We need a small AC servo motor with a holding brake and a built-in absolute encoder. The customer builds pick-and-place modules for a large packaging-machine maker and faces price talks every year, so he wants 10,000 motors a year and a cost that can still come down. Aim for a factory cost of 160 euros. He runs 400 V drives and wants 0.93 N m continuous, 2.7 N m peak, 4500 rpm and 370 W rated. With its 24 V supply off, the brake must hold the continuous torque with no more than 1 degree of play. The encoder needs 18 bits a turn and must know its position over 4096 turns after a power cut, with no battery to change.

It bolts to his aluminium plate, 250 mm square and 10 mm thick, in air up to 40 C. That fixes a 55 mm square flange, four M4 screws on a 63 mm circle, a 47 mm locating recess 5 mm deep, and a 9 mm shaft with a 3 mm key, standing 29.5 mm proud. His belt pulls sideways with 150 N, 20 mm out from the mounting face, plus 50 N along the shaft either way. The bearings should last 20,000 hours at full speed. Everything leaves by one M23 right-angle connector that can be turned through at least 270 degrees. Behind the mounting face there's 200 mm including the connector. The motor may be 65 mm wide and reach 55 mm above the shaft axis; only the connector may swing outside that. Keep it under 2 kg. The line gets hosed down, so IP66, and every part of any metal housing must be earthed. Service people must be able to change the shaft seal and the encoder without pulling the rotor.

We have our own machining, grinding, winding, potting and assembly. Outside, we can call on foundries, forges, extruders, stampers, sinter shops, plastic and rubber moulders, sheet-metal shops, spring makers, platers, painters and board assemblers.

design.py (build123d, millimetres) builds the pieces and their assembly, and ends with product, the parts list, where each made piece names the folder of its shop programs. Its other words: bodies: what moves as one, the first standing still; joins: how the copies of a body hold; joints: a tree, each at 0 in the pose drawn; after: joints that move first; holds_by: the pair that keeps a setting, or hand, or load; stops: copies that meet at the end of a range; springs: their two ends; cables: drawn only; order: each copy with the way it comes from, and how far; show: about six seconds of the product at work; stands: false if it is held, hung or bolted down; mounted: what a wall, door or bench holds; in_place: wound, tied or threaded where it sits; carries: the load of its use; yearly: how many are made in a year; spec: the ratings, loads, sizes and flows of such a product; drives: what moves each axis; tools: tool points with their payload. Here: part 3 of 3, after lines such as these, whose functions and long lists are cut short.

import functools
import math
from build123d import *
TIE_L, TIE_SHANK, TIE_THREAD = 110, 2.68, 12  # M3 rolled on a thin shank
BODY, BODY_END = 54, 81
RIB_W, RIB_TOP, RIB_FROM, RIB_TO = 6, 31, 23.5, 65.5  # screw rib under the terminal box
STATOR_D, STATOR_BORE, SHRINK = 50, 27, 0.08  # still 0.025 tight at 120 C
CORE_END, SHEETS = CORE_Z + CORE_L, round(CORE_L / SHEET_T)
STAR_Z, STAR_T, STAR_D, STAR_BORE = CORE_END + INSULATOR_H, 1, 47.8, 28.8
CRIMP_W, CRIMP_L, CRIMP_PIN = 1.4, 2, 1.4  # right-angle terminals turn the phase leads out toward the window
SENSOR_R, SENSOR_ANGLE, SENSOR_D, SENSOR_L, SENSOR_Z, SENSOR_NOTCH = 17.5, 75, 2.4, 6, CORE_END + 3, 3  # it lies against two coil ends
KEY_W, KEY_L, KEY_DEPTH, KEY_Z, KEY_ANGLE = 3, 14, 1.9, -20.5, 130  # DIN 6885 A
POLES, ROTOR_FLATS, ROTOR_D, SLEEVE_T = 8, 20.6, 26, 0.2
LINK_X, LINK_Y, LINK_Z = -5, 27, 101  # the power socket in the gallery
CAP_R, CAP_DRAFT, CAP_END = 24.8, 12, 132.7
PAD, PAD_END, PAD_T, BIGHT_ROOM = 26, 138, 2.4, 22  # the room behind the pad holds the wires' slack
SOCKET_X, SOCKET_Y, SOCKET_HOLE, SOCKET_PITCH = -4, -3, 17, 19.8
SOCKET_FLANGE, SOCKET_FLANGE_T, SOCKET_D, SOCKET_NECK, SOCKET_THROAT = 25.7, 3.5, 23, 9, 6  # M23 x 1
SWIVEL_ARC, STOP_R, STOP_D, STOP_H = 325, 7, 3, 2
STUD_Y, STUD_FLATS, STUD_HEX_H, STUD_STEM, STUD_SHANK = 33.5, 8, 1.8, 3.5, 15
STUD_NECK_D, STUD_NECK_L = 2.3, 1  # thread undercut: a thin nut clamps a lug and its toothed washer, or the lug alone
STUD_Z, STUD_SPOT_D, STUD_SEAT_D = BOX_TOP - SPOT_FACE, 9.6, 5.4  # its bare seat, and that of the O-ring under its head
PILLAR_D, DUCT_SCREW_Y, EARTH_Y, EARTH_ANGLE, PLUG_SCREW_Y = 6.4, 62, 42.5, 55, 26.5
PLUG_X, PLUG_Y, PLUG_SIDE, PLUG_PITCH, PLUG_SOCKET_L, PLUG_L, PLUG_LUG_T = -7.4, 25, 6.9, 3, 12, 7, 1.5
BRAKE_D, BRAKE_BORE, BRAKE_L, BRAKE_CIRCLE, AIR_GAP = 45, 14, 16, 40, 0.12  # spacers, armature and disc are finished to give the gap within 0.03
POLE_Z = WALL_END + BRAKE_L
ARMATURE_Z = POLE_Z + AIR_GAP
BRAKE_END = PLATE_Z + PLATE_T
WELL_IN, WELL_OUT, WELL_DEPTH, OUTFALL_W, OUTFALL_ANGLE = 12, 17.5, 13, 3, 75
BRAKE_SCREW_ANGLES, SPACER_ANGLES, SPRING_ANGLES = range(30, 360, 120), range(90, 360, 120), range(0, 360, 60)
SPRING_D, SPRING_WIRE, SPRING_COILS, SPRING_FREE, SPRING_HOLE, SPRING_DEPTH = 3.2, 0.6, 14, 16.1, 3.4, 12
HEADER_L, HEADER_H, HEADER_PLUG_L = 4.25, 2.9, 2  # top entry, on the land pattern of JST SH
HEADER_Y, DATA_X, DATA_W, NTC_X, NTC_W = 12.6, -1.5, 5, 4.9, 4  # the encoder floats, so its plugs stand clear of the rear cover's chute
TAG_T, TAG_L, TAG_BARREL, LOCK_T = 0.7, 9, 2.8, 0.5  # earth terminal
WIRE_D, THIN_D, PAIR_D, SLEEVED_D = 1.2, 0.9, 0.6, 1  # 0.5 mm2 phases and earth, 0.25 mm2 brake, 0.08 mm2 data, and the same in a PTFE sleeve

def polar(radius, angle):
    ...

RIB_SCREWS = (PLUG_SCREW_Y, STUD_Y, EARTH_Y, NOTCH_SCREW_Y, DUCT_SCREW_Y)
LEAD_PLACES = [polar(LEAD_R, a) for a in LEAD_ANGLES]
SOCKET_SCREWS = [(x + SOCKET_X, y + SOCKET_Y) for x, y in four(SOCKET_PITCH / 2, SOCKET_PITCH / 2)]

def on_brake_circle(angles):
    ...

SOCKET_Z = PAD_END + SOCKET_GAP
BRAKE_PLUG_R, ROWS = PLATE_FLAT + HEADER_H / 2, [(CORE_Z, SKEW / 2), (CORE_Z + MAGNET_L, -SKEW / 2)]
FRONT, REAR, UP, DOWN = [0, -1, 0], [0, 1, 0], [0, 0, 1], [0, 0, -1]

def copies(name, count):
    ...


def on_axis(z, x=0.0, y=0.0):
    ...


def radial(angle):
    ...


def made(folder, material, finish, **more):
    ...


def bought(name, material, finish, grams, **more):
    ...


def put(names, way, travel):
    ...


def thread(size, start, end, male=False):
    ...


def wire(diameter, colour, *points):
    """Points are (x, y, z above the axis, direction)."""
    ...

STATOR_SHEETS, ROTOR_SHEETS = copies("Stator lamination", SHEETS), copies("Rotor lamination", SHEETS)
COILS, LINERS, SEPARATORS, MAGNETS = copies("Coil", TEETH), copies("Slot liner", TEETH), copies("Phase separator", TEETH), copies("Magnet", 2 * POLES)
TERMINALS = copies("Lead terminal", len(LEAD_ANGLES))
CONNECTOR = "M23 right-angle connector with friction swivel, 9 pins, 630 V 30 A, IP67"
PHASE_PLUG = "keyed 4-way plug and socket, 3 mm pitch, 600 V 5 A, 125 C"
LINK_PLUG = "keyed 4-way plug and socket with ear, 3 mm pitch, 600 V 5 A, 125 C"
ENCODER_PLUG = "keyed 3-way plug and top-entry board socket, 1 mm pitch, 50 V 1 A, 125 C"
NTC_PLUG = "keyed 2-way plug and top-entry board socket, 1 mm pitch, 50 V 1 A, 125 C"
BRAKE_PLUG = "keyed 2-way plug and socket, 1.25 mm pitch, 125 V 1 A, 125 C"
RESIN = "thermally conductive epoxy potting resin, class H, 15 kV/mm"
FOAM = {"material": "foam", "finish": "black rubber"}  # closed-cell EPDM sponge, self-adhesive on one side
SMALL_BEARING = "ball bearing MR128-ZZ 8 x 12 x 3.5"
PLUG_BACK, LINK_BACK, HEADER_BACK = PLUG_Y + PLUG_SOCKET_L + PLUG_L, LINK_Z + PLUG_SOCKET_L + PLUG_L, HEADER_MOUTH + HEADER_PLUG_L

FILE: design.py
PLUG_WAYS = [(PLUG_X + i * PLUG_PITCH / 2, BODY / 2 + PLUG_SIDE / 2 + k * PLUG_PITCH / 2) for i, k in ((1, -1), (1, 1), (-1, 1))]
LINK_WAYS = [(-1, -1), (-1, 1), (1, -1), (1, 1)]  # side and layer of U, V, W and earth
POWER_COLOURS = ("brown", "black", "blue", "green")
CHANNEL_Z, BIGHT_Y = 42.6, CAP_END + 0.2
CURL_X, CURL_R, CURL_RISE = 5, 3.7, 1.4  # the data pair's turn in the connector's throat, and its rise in each quarter


def link_way(k, y):
    side, layer = LINK_WAYS[k]
    return side * PLUG_PITCH / 2 - LINK_X, y, LINK_Y + layer * PLUG_PITCH / 2, REAR


def bight(radius, layer):
    """Down the chute, three quarters round the room behind the pad, and into the connector's throat."""
    x, y, z = -SOCKET_X, BIGHT_Y + 0.8 * layer, SOCKET_Y
    lane, last = x + radius - 7.8, 0.85 * radius - 1.8
    return [(lane, y, 15, DOWN), (lane, y, 1 + radius * 0.7, DOWN), (x + radius, y, z, DOWN), (x, y, z - radius, (-1, 0, 0)),
            (x - last, y + 1, z - 1.5, (-0.15, 0.45, 0.9)), (x + 0.5 - last, PAD_END + 2, z + 2.5 - layer, REAR), (x + 0.5 - last, SOCKET_Z + SOCKET_THROAT, z + 2.5 - layer, REAR)]


def through_duct(k):
    """Up into the top cover, over the seam bridge, past the lug, and down through the hatch to the link socket."""
    side, layer = LINK_WAYS[k]
    x, z = 5.4 + 0.7 * side, CHANNEL_Z + 0.7 * layer
    return [(x, 69.6 - 0.8 * layer, 35.5 + 0.3 * layer, (0, 0.5, 0.85)), (x, 77, z, REAR), (x, 89, z, REAR), (x, 94.4 + 0.7 * layer, 36, DOWN), link_way(k, LINK_Z)]


def stator_lead(k, rise, *bends):
    (x, z), y = LEAD_PLACES[k], STAR_Z + STAR_T + CRIMP_W / 2
    return wire(WIRE_D, POWER_COLOURS[k], (-x, y, z + CRIMP_L, UP), (-x, y, rise, UP), *bends, (PLUG_WAYS[k][0], PLUG_BACK, PLUG_WAYS[k][1], FRONT))


def harness_lead(k, loop, x, z):
    return wire(WIRE_D, POWER_COLOURS[k], (PLUG_WAYS[k][0], PLUG_Y, PLUG_WAYS[k][1], FRONT), (*loop, (1, 0, 0)), (x, 26.5, z, REAR), (x, 61, z, REAR), *through_duct(k))


def power_lead(k):
    side, layer = LINK_WAYS[k]
    return wire(WIRE_D, POWER_COLOURS[k], link_way(k, LINK_BACK), *bight(9.1 + 0.7 * side, layer))


def thermistor_lead(side):
    (x, z), step = polar(SENSOR_R + SENSOR_L, SENSOR_ANGLE), side * SLEEVED_D / 2
    lane, way = step - 5.2, step - NTC_X
    return wire(SLEEVED_D, "white", (-x, SENSOR_Z + step, z, radial(SENSOR_ANGLE)), (-x - 0.4, SENSOR_Z + step, 27, UP), (-x, SENSOR_Z + step, 36, UP),
                (lane, 77.5, CHANNEL_Z, REAR), (lane, 89, CHANNEL_Z, REAR), (lane, 95, 36, (0, 0.5, -0.85)), (lane, 108, 28.5, REAR), (lane, 126, 26, (0, 1, -0.3)),
                (way, HEADER_BACK + 3.4, HEADER_Y + 3.6, DOWN), (way, HEADER_BACK, HEADER_Y, FRONT))


def curl(radius):
    """One more turn, up the connector's throat: the data plug lies nearest, and the bight alone is too short for the open cover."""
    quarters = [polar(radius, 270 - 90 * k) for k in range(6)]
    turn = [(CURL_X + u, BIGHT_Y + 1 + k * CURL_RISE, SOCKET_Y + v, (v, 2 * CURL_RISE / math.pi, -u)) for k, (u, v) in enumerate(quarters)]
    return [*turn, (CURL_X - radius + 0.5, SOCKET_Z + SOCKET_THROAT, SOCKET_Y + 3.5, REAR)]


def data_lead(side):
    x = 0.5 + side / 2 - DATA_X
    return wire(PAIR_D, "blue" if side > 0 else "white", (x, HEADER_BACK, HEADER_Y, REAR), (x, HEADER_BACK + 2.2, HEADER_Y - 2.4, DOWN),
                *bight(5.8 + 0.4 * side, 1)[1:3], *curl(CURL_R + side * PAIR_D / 2))


def at_outfall(radius, y, side, way):
    """A point in the plane of the brake's outfall, a little to one side of it."""
    x, z = tuple(Vector(radius, 0.6 * side).rotate(Axis.Z, OUTFALL_ANGLE))[:2]
    return -x, y, z, way


def coil_lead(side):
    y, out = POLE_Z - 4, radial(OUTFALL_ANGLE)
    return wire(THIN_D, "red" if side > 0 else "black", at_outfall(WELL_OUT - 0.1, y, side, out), at_outfall(BRAKE_PLUG_R - 3.5, y, side, out),
                at_outfall(BRAKE_PLUG_R, y + 3.5, side, REAR), at_outfall(BRAKE_PLUG_R, BRAKE_END - HEADER_L, side, REAR))


def brake_lead(side):
    return wire(THIN_D, "red" if side > 0 else "black", at_outfall(BRAKE_PLUG_R, BRAKE_END + HEADER_PLUG_L, side, REAR),
                (-side * 0.6, 126, 22 + 0.5 * side, (0.5, 1, -0.1)), *bight(7.2, side))


TAG_X, TAG_Y = polar(TAG_L, EARTH_ANGLE)
cables = [
    stator_lead(0, 24.8, (-3.6, 71, 29.3, (-0.35, -1, 0)), (-5.6, 63, 29, FRONT)),
    stator_lead(1, 26, (-1.2, 71, 31.4, (-0.65, -0.75, 0.05)), (-5.2, 63, 32, FRONT)),
    stator_lead(2, 27.5, (2, 73.8, 32.6, (-0.85, -0.45, 0.2)), (-6.8, 62, 34, FRONT), (-7, 51, 33, (0, -1, -0.15))),
    harness_lead(0, (-0.6, 20.2, 28.6), 4.6, 28.4),
    harness_lead(1, (0, 19.6, 31.2), 5.6, 30),
    harness_lead(2, (-1, 18, 30.2), 6.8, 28.4),
    wire(WIRE_D, POWER_COLOURS[3], (TAG_X, EARTH_Y + TAG_Y, RIB_TOP + 1.5, (TAG_X, TAG_Y, 0)), (6.7, 56, 32.5, REAR), (6.5, 63, 32.5, REAR), *through_duct(3)),
    *[power_lead(k) for k in range(len(LINK_WAYS))],
    *[lead(side) for lead in (thermistor_lead, data_lead, coil_lead, brake_lead) for side in (-1, 1)],
]

product = {
    "name": "Rotary servo motor",
    "yearly": 10000,
    "pieces": {
        "Stator housing": made("stator_housing", "aluminium 6063-T6", "black paint", threads=[thread(3, [0, RIB_TOP, z], [0, STATOR_D / 2, z]) for z in RIB_SCREWS]),
        "Flange": made("flange", "aluminium A380", "aluminium", inside="black paint"),  # painted black but for its machined faces
        "Front disc": made("front_disc", "stainless steel 304", "stainless steel"),  # unpainted: the hub ring presses on it, and earths it to the flange
        "Hub ring": made("hub_ring", "stainless steel 303", "stainless steel"),
        "Rear housing": made("rear_housing", "aluminium A380", "black paint"),
        "Rear cover": made("rear_cover", "aluminium A380", "black paint"),
        "Terminal box": made("terminal_box", "aluminium A380", "black paint"),
        "Top cover": made("top_cover", "aluminium A380", "black paint"),
        "Earth stud": made("earth_stud", "brass C360", "nickel", threads=[thread(3, [0, 0, RIB_TOP - STUD_Z + 2], [0, 0, -STUD_SHANK], male=True),
                                                                        thread(3, [0, 0, STUD_HEX_H + STUD_NECK_L], [0, 0, STUD_HEX_H + STUD_STEM], male=True)]),
        "Tie screw": made("tie_screw", "bolt steel 23MnB4", "zinc steel", threads=[thread(3, [0, 0, TIE_THREAD - TIE_L], [0, 0, -TIE_L], male=True)]),
        "Box gasket": made("box_gasket", **FOAM),
        "Top gasket": made("top_gasket", **FOAM),
        "Rear gasket": made("rear_gasket", **FOAM),
        "Seam bridge": made("seam_bridge", "PBT-GF30 V0", "black plastic"),
        "Stator lamination": made("stator_lamination", "electrical steel M400-50A", "steel"),
        "End insulator": made("end_insulator", "PBT-GF30 V0", "#d8d0b4 plastic"),
        "Star board": made("star_board", "FR4", "green"),
        "Shaft": made("shaft", "alloy steel 42CrMo4", "bright steel"),
        "Rotor lamination": made("rotor_lamination", "electrical steel M400-50A", "steel"),
        "Magnet sleeve": made("magnet_sleeve", "stainless steel 304", "stainless steel"),
        "Balance ring": made("balance_ring", "brass C360", "brass"),
        "Brake plate": made("brake_plate", "steel DC01", "steel"),
        "Friction disc": made("friction_disc", "bakelite", "#5a4630 plastic"),  # aramid-filled phenolic brake lining, static friction 0.35 or more on ground steel up to 150 C
        "Armature": made("armature", "steel DC01", "steel"),
        "Brake body": made("brake_body", "sintered steel", "blackened steel"),  # soft magnetic iron powder
        "Brake hub": made("brake_hub", "sintered steel", "steel"),
        "Hub spacer": made("hub_spacer", "aluminium 6061-T6", "aluminium"),
        "Brake spacer": made("brake_spacer", "stainless steel 303", "stainless steel"),
        "Brake spring": made("brake_spring", "spring steel", "steel"),
        "Encoder body": made("encoder_body", "aluminium 6061-T6", "aluminium"),
        "Encoder hub": made("encoder_hub", "stainless steel 303", "stainless steel"),
        "Encoder cap": made("encoder_cap", "PBT-GF30 V0", "black plastic"),
        "Encoder board": made("encoder_board", "FR4", "green"),
        "Torque arm": made("torque_arm", "stainless spring steel 301", "stainless steel", flexible=True),
        # Wire and paper are bought by the reel; the maker winds the coils, and cuts and folds the liners, the separators and the guard
        "Coil": bought("enamelled copper wire 0.335 mm class H, inverter grade, 85 turns, 2 ohm", "copper", "copper", 8.5),
        "Slot liner": bought("aramid slot insulation paper 0.2 mm", "paper", "#e8dcae plastic", 0.2, flexible=True),
        "Phase separator": bought("aramid insulation paper 0.25 mm, folded", "paper", "#e8dcae plastic", 0.2, flexible=True),
        "Front potting": bought(RESIN, "epoxy", "black plastic", 5),
        "Rear potting": bought(RESIN, "epoxy", "black plastic", 7),
        "Lead terminal": bought("right-angle board-in crimp terminal 0.5 mm2", "brass", "tin", 0.05),
        "Lead guard": bought("aramid insulation paper 0.25 mm", "paper", "#e8dcae plastic", 0.02, flexible=True),
        "Brake coil": bought("enamelled copper wire 0.212 mm, 1100 turns, 50 ohm, brake coil 24 V 11.5 W", "copper", "copper", 33),
        "Thermistor": bought("NTC winding thermistor 10 k in a double aramid cap, sleeved leads, reinforced insulation 4 kV, 180 C", "paper", "white plastic", 0.06),
        "Magnet": bought("NdFeB N42SH segment magnet 25 x 8 x 2.45, crown R10", "neodymium", "nickel", 3.3),
        "Count magnet": bought("ring magnet 12 x 8 x 1, magnetised across, neodymium", "neodymium", "nickel", 0.5),
        "Code disc": bought("reflective glass code disc 24 x 8 x 0.7, 18 bit absolute", "glass", "chrome", 0.7),
        "Front bearing outer": {"bought": "BEARING 6001"},

        "Front bearing inner": {"bought": "BEARING 6001"},
        "Rear bearing outer": {"bought": "BEARING 608"},
        "Rear bearing inner": {"bought": "BEARING 608"},
        "Encoder bearing outer": bought(SMALL_BEARING, "bearing steel 100Cr6", "bright steel", 0.7),
        "Encoder bearing inner": bought(SMALL_BEARING, "bearing steel 100Cr6", "bright steel", 0.4),
        "Encoder shim": bought("shim ring 10 x 12 x 0.2, stainless", "stainless steel 304", "stainless steel", 0.05),
        "Shaft seal": bought("rotary shaft seal 10 x 15 x 3, type A, nbr", "rubber NBR", "black rubber", 0.6),
        "Cap plug": bought("blanking plug for a 6 mm hole, silicone", "silicone", "black rubber", 0.1),
        "Front O-ring": {"bought": "ORING 47x1"},
        "Rear O-ring": {"bought": "ORING 48x1"},
        "Stud O-ring": {"bought": "ORING 3x1"},
        "Bore circlip": bought("bore circlip DIN 472 28 x 1.2, groove 29.4 x 1.3", "spring steel", "blackened spring steel", 1.8, flexible=True),
        "Shaft circlip": bought("shaft circlip DIN 471 12 x 1, groove 11.5 x 1.1", "spring steel", "blackened spring steel", 0.5, flexible=True),
        "Hub circlip": bought("shaft circlip DIN 471 8 x 0.8, groove 7.6 x 0.9", "spring steel", "blackened spring steel", 0.24, flexible=True),
        "Wave washer": bought("wave spring washer for bearing 608, 21.6 x 17.8 x 0.3, 30 N", "spring steel", "bright steel", 0.28, flexible=True),
        "Shaft key": bought("parallel key DIN6885 A 3 x 3 x 14, steel C45", "steel C45", "steel", 0.9),
        "Hub key": bought("parallel key DIN6885 A 2 x 2 x 8, steel C45", "steel C45", "steel", 0.24),
        "Connector base": bought(CONNECTOR, "zinc", "nickel", 30),
        "Connector elbow": bought(CONNECTOR, "zinc", "nickel", 75),
        "Connector gasket": bought("flange gasket for M23 connector, FKM", "rubber FKM", "black rubber", 0.7),
        "Phase socket": bought(PHASE_PLUG, "PBT-GF30 V0", "white plastic", 1.2),
        "Phase plug": bought(PHASE_PLUG, "PBT-GF30 V0", "white plastic", 0.9),
        "Link socket": bought(LINK_PLUG, "PBT-GF30 V0", "white plastic", 1.2),
        "Link plug": bought(LINK_PLUG, "PBT-GF30 V0", "white plastic", 0.9),
        "Encoder socket": bought(ENCODER_PLUG, "PPS-GF40", "white plastic", 0.07),
        "Encoder plug": bought(ENCODER_PLUG, "PBT-GF30 V0", "white plastic", 0.05),
        "Thermistor socket": bought(NTC_PLUG, "PPS-GF40", "white plastic", 0.06),
        "Thermistor plug": bought(NTC_PLUG, "PBT-GF30 V0", "white plastic", 0.04),
        "Brake socket": bought(BRAKE_PLUG, "PBT-GF30 V0", "white plastic", 0.06),
        "Brake plug": bought(BRAKE_PLUG, "PBT-GF30 V0", "white plastic", 0.04),
        "Earth terminal": bought("bare ring terminal 0.5 mm2, M3", "copper", "tin", 0.4),
        "Earth washer": {"bought": "DIN137 M3"},
        "Stator screw": {"bought": "ISO4026 M3x6"},
        "Brake screw": {"bought": "ISO4762 M2.5x22"},
        "Plate screw": {"bought": "ISO4762 M2x16"},
        "Link screw": {"bought": "ISO4762 M2.5x6"},
        "Dowel": {"bought": "ISO2338 2x6"},
        "Cone bolt": {"bought": "ISO4762 M3x25", "material": "stainless steel 316", "finish": "stainless steel"},  # A4-80, not magnetic: it keeps the brake's field from the turn counter
        "Cover screw": {"bought": "ISO4762 M3x10", "finish": "stainless steel"},
        "Lug screw": {"bought": "ISO4762 M3x8"},
        "Duct screw": {"bought": "ISO4762 M3x12"},
        "Earth screw": {"bought": "ISO4762 M3x6"},
        "Socket screw": {"bought": "ISO4762 M3x6"},
        "Wing screw": {"bought": "ISO4762 M2x3"},
        "Port screw": {"bought": "ISO4762 M2x3", "finish": "stainless steel"},
        "Top screw": {"bought": "ISO7380 M2.5x12", "finish": "blackened steel"},
        "Connector screw": {"bought": "ISO4762 M2.5x8", "finish": "stainless steel"},
        "Board screw": {"bought": "ISO7045 M2x5"},
        "Arm screw": {"bought": "ISO7045 M2x4"},
    },
    "bodies": {
        "frame": ["Stator housing-1"],
        "rotor": ["Shaft-1", "Shaft key-1", "Shaft circlip-1", "Front bearing inner-1", "Rear bearing inner-1", *copies("Balance ring", 2), *ROTOR_SHEETS, *MAGNETS,
                  "Magnet sleeve-1", "Hub key-1", "Hub spacer-1", "Brake hub-1", "Hub circlip-1", "Friction disc-1", "Encoder hub-1", *copies("Encoder bearing inner", 2),
                  "Code disc-1", "Count magnet-1", "Cone bolt-1"],  # the friction disc also floats along its hub within the gap
        "armature": ["Armature-1"],
        "elbow": ["Connector elbow-1"],
    },
    "joins": [
        *[[sheet, "Stator housing-1", "press"] for sheet in STATOR_SHEETS],  # bonded into one stack and shrunk in
        *[[sheet, "Shaft-1", "press"] for sheet in ROTOR_SHEETS],  # bonded into one stack and pressed on
        ["End insulator-1", STATOR_SHEETS[0], "glue"], ["End insulator-2", STATOR_SHEETS[-1], "glue"],  # the potting resin
        *[[liner, coil, "glue"] for liner, coil in zip(LINERS, COILS)],
        *[[separator, liner, "glue"] for separator, liner in zip(SEPARATORS, LINERS)],
        ["Front potting-1", "End insulator-1", "glue"], ["Rear potting-1", "Star board-1", "glue"], ["Thermistor-1", "Rear potting-1", "glue"],
        *[[coil, end, "glue"] for coil in COILS for end in copies("End insulator", 2)],
        *[[name, "Star board-1", "solder"] for name in COILS + TERMINALS],
        ["Star board-1", "End insulator-2", "glue"], ["Lead guard-1", "Stator housing-1", "glue"],
        *[[magnet, f"Balance ring-{k // POLES + 1}", "glue"] for k, magnet in enumerate(MAGNETS)],  # each is bonded to the flats of 50 sheets as well
        *[["Magnet sleeve-1", magnet, "glue"] for magnet in MAGNETS],
        *[[name, "Shaft-1", "press"] for name in ("Balance ring-1", "Balance ring-2", "Front bearing inner-1", "Rear bearing inner-1", "Shaft key-1")],
        ["Hub ring-1", "Flange-1", "press"], ["Shaft seal-1", "Hub ring-1", "press"], ["Front disc-1", "Flange-1", "glue"], ["Dowel-1", "Rear housing-1", "press"],
        ["Brake coil-1", "Brake body-1", "glue"], ["Brake socket-1", "Brake plate-1", "glue"],  # epoxy
        # Thread locker, which also seals the two threads that open to the outside; all screws but the earth's have it
        ["Cone bolt-1", "Shaft-1", "glue"], ["Port screw-1", "Terminal box-1", "glue"], ["Top screw-1", "Terminal box-1", "glue"],
        *[[name, "Encoder body-1", "glue"] for name in copies("Encoder bearing outer", 2)],
        *[[name, "Encoder hub-1", "glue"] for name in copies("Encoder bearing inner", 2)],
        ["Code disc-1", "Encoder hub-1", "glue"], ["Count magnet-1", "Code disc-1", "glue"], ["Encoder cap-1", "Encoder body-1", "glue"], ["Cap plug-1", "Encoder cap-1", "snap"],
        ["Encoder socket-1", "Encoder board-1", "solder"], ["Thermistor socket-1", "Encoder board-1", "solder"],
    ],
    "joints": [
        {"name": "shaft", "type": "hinge", "on": "frame", "moves": "rotor", "at": on_axis(0), "axis": FRONT, "after": {"brake": AIR_GAP}},
        {"name": "brake", "type": "slide", "on": "frame", "moves": "armature", "at": on_axis(ARMATURE_Z), "axis": FRONT, "range": [0, AIR_GAP]},  # the brake coil pulls it, the springs return it
        {"name": "connector", "type": "hinge", "on": "frame", "moves": "elbow", "at": on_axis(SOCKET_Z + SOCKET_NECK, SOCKET_X, SOCKET_Y), "axis": REAR,
         "range": [-SWIVEL_ARC / 2, SWIVEL_ARC / 2], "holds_by": ["Connector base-1", "Connector elbow-1"]},
    ],
    "stops": [{"joint": "brake", "at": 0, "between": ["Armature-1", "Friction disc-1"]}, {"joint": "brake", "at": AIR_GAP, "between": ["Armature-1", "Brake body-1"]},
              *[{"joint": "connector", "at": way * SWIVEL_ARC / 2, "between": ["Connector elbow-1", "Connector base-1"]} for way in (-1, 1)]],
    "springs": [{"copy": f"Brake spring-{k + 1}", "from": ["frame", on_axis(POLE_Z - SPRING_DEPTH, x, y)], "to": ["armature", on_axis(ARMATURE_Z, x, y)]}
                for k, (x, y) in enumerate(on_brake_circle(SPRING_ANGLES))],
    "drives": [{"joint": "shaft", "by": [STATOR_SHEETS[SHEETS // 4], "Magnet-1"], "rated": 0.93, "peak": 2.7, "speed": 4500 * 6, "brake": True}],
    "tools": [{"on": "Shaft-1", "at": on_axis(KEY_Z), "payload_kg": 15}],
    "cables": cables,
    "order": [  # each plug is put with its socket, though it comes later on its wires
        {"group": "stator", "steps": [
            {"put": STATOR_SHEETS[:1]},
            *[put(sheet, REAR, 5) for sheet in STATOR_SHEETS[1:]],
            put("End insulator-1", FRONT, 10), put("End insulator-2", REAR, 10), put(LINERS, REAR, 60),
            {"put": COILS, "in_place": "wound"},
            put(SEPARATORS, REAR, 60), put("Thermistor-1", REAR, 10), put("Star board-1", REAR, 10), put(TERMINALS, REAR, 10)]},
        {"group": "rotor", "steps": [
            {"put": ["Shaft-1"]},
            put("Balance ring-1", REAR, 100),
            *[put(sheet, REAR, 95) for sheet in ROTOR_SHEETS[:SHEETS // 2]], put(MAGNETS[:POLES], REAR, 95),
            *[put(sheet, REAR, 70) for sheet in ROTOR_SHEETS[SHEETS // 2:]], put(MAGNETS[POLES:], REAR, 70),
            put("Magnet sleeve-1", REAR, 95), put("Balance ring-2", REAR, 45),
            put(["Rear bearing inner-1", "Rear bearing outer-1"], REAR, 40),
            put("Hub spacer-1", REAR, 35), put("Hub key-1", radial(KEY_ANGLE), 10)]},
        {"group": "front end", "steps": [
            {"put": ["Flange-1"]},
            put(["Front bearing inner-1", "Front bearing outer-1"], REAR, 15), put("Bore circlip-1", REAR, 10), put("Front O-ring-1", REAR, 10),
            put("@rotor", REAR, 50), put("Shaft circlip-1", FRONT, 40), put("Front disc-1", FRONT, 35),
            put("Hub ring-1", FRONT, 40), put("Shaft seal-1", FRONT, 40)]},
        {"group": "rear end", "steps": [{"put": ["Rear housing-1"]}, put("Dowel-1", FRONT, 15), put("Wave washer-1", FRONT, 15), put("Rear O-ring-1", FRONT, 10)]},
        {"group": "brake", "steps": [  # poles up on the bench; a mandrel centres the disc until the screws are tight
            {"put": ["Brake body-1"]},
            put("Brake coil-1", REAR, 15), put(copies("Brake spring", len(SPRING_ANGLES)), REAR, 15), put(copies("Brake spacer", 3), REAR, 10),
            put("Armature-1", REAR, 10), put("Friction disc-1", REAR, 10), put("Brake plate-1", REAR, 10), put(copies("Plate screw", 3), REAR, 20),
            put(["Brake socket-1", "Brake plug-1"], radial(OUTFALL_ANGLE), 10)]},
        {"group": "read head", "steps": [
            {"put": ["Encoder board-1"]}, put(["Encoder socket-1", "Encoder plug-1"], REAR, 10), put(["Thermistor socket-1", "Thermistor plug-1"], REAR, 10)]},
        {"group": "encoder", "steps": [
            {"put": ["Encoder body-1"]},
            put(["Encoder bearing inner-1", "Encoder bearing outer-1"], REAR, 15), put("Encoder shim-1", REAR, 15),
            put(["Encoder bearing inner-2", "Encoder bearing outer-2"], REAR, 15),
            put("Encoder hub-1", REAR, 20), put("Code disc-1", REAR, 10), put("Count magnet-1", REAR, 10),
            put("@read head", REAR, 10), put(copies("Board screw", 3), REAR, 10), put("Encoder cap-1", REAR, 15),
            put("Torque arm-1", FRONT, 15), put(copies("Arm screw", 2), FRONT, 15)]},
        {"group": "cover", "steps": [
            {"put": ["Rear cover-1"]},
            put("Connector gasket-1", REAR, 10), put(["Connector base-1", "Connector elbow-1"], REAR, 10),
            *[{"put": [name], "path": [[0, 9, 0], [0, 0, math.copysign(15, y)]]}  # the elbow is swung aside for the key
              for name, (_, y) in zip(copies("Connector screw", 4), SOCKET_SCREWS)]]},
        {"put": ["Stator housing-1"]},
        put("@stator", REAR, 70), put(["Stator screw-1", "Lead guard-1"], UP, 15), {"put": ["Front potting-1", "Rear potting-1"], "in_place": "poured"},
        put("@front end", FRONT, 110), put("@rear end", REAR, 45), put(copies("Tie screw", 4), REAR, 110),
        put(["Phase socket-1", "Phase plug-1"], UP, 15), put("Socket screw-1", UP, 15), put("Earth terminal-1", UP, 15), put("Earth washer-1", UP, 15), put("Earth screw-1", UP, 15),
        put("Box gasket-1", UP, 15), put("Terminal box-1", UP, 20), put("Stud O-ring-1", UP, 10), put(["Earth stud-1", "Duct screw-1", "Port screw-1"], UP, 20),
        put("Top gasket-1", UP, 15), put("Seam bridge-1", UP, 15), put("Top cover-1", UP, 20), put("Top screw-1", UP, 20), put("Lug screw-1", REAR, 30),
        put("@brake", REAR, 30), put(copies("Brake screw", 3), REAR, 35), put("Brake hub-1", REAR, 20), put("Hub circlip-1", REAR, 10),
        put(["Link socket-1", "Link plug-1"], REAR, 15), put("Link screw-1", REAR, 25),
        put("@encoder", REAR, 20), put("Cone bolt-1", REAR, 35), put("Cap plug-1", REAR, 10), put(copies("Wing screw", 2), REAR, 25),
        put("Rear gasket-1", REAR, 25), put("@cover", REAR, 25), put(copies("Cover screw", 4), REAR, 15),
        put("Shaft key-1", radial(KEY_ANGLE), 10),
    ],
    "show": [{"move": {"brake": AIR_GAP}, "seconds": 0.4}, {"move": {"shaft": 90}, "seconds": 0.8}, {"move": {"shaft": -180}, "seconds": 1.2},
             {"move": {"shaft": 900}, "seconds": 2.4, "steady": True}, {"move": {"shaft": 1080}, "seconds": 0.8}, {"move": {"brake": 0}, "seconds": 0.4}],
    "stands": False, "mounted": ["Flange-1"],  # bolted to its machine by the flange
    "carries": [{"on": ["Shaft-1"], "newtons": 150}],
    "spec": {
        "grams": 1700,
        "volts": 400, "watts": 370, "ip": 66,
        "mates": [["Flange-1", "PCD 63"]],
        "loads": [{"joint": "shaft", "newton_metres": 2.7}],
    },
}
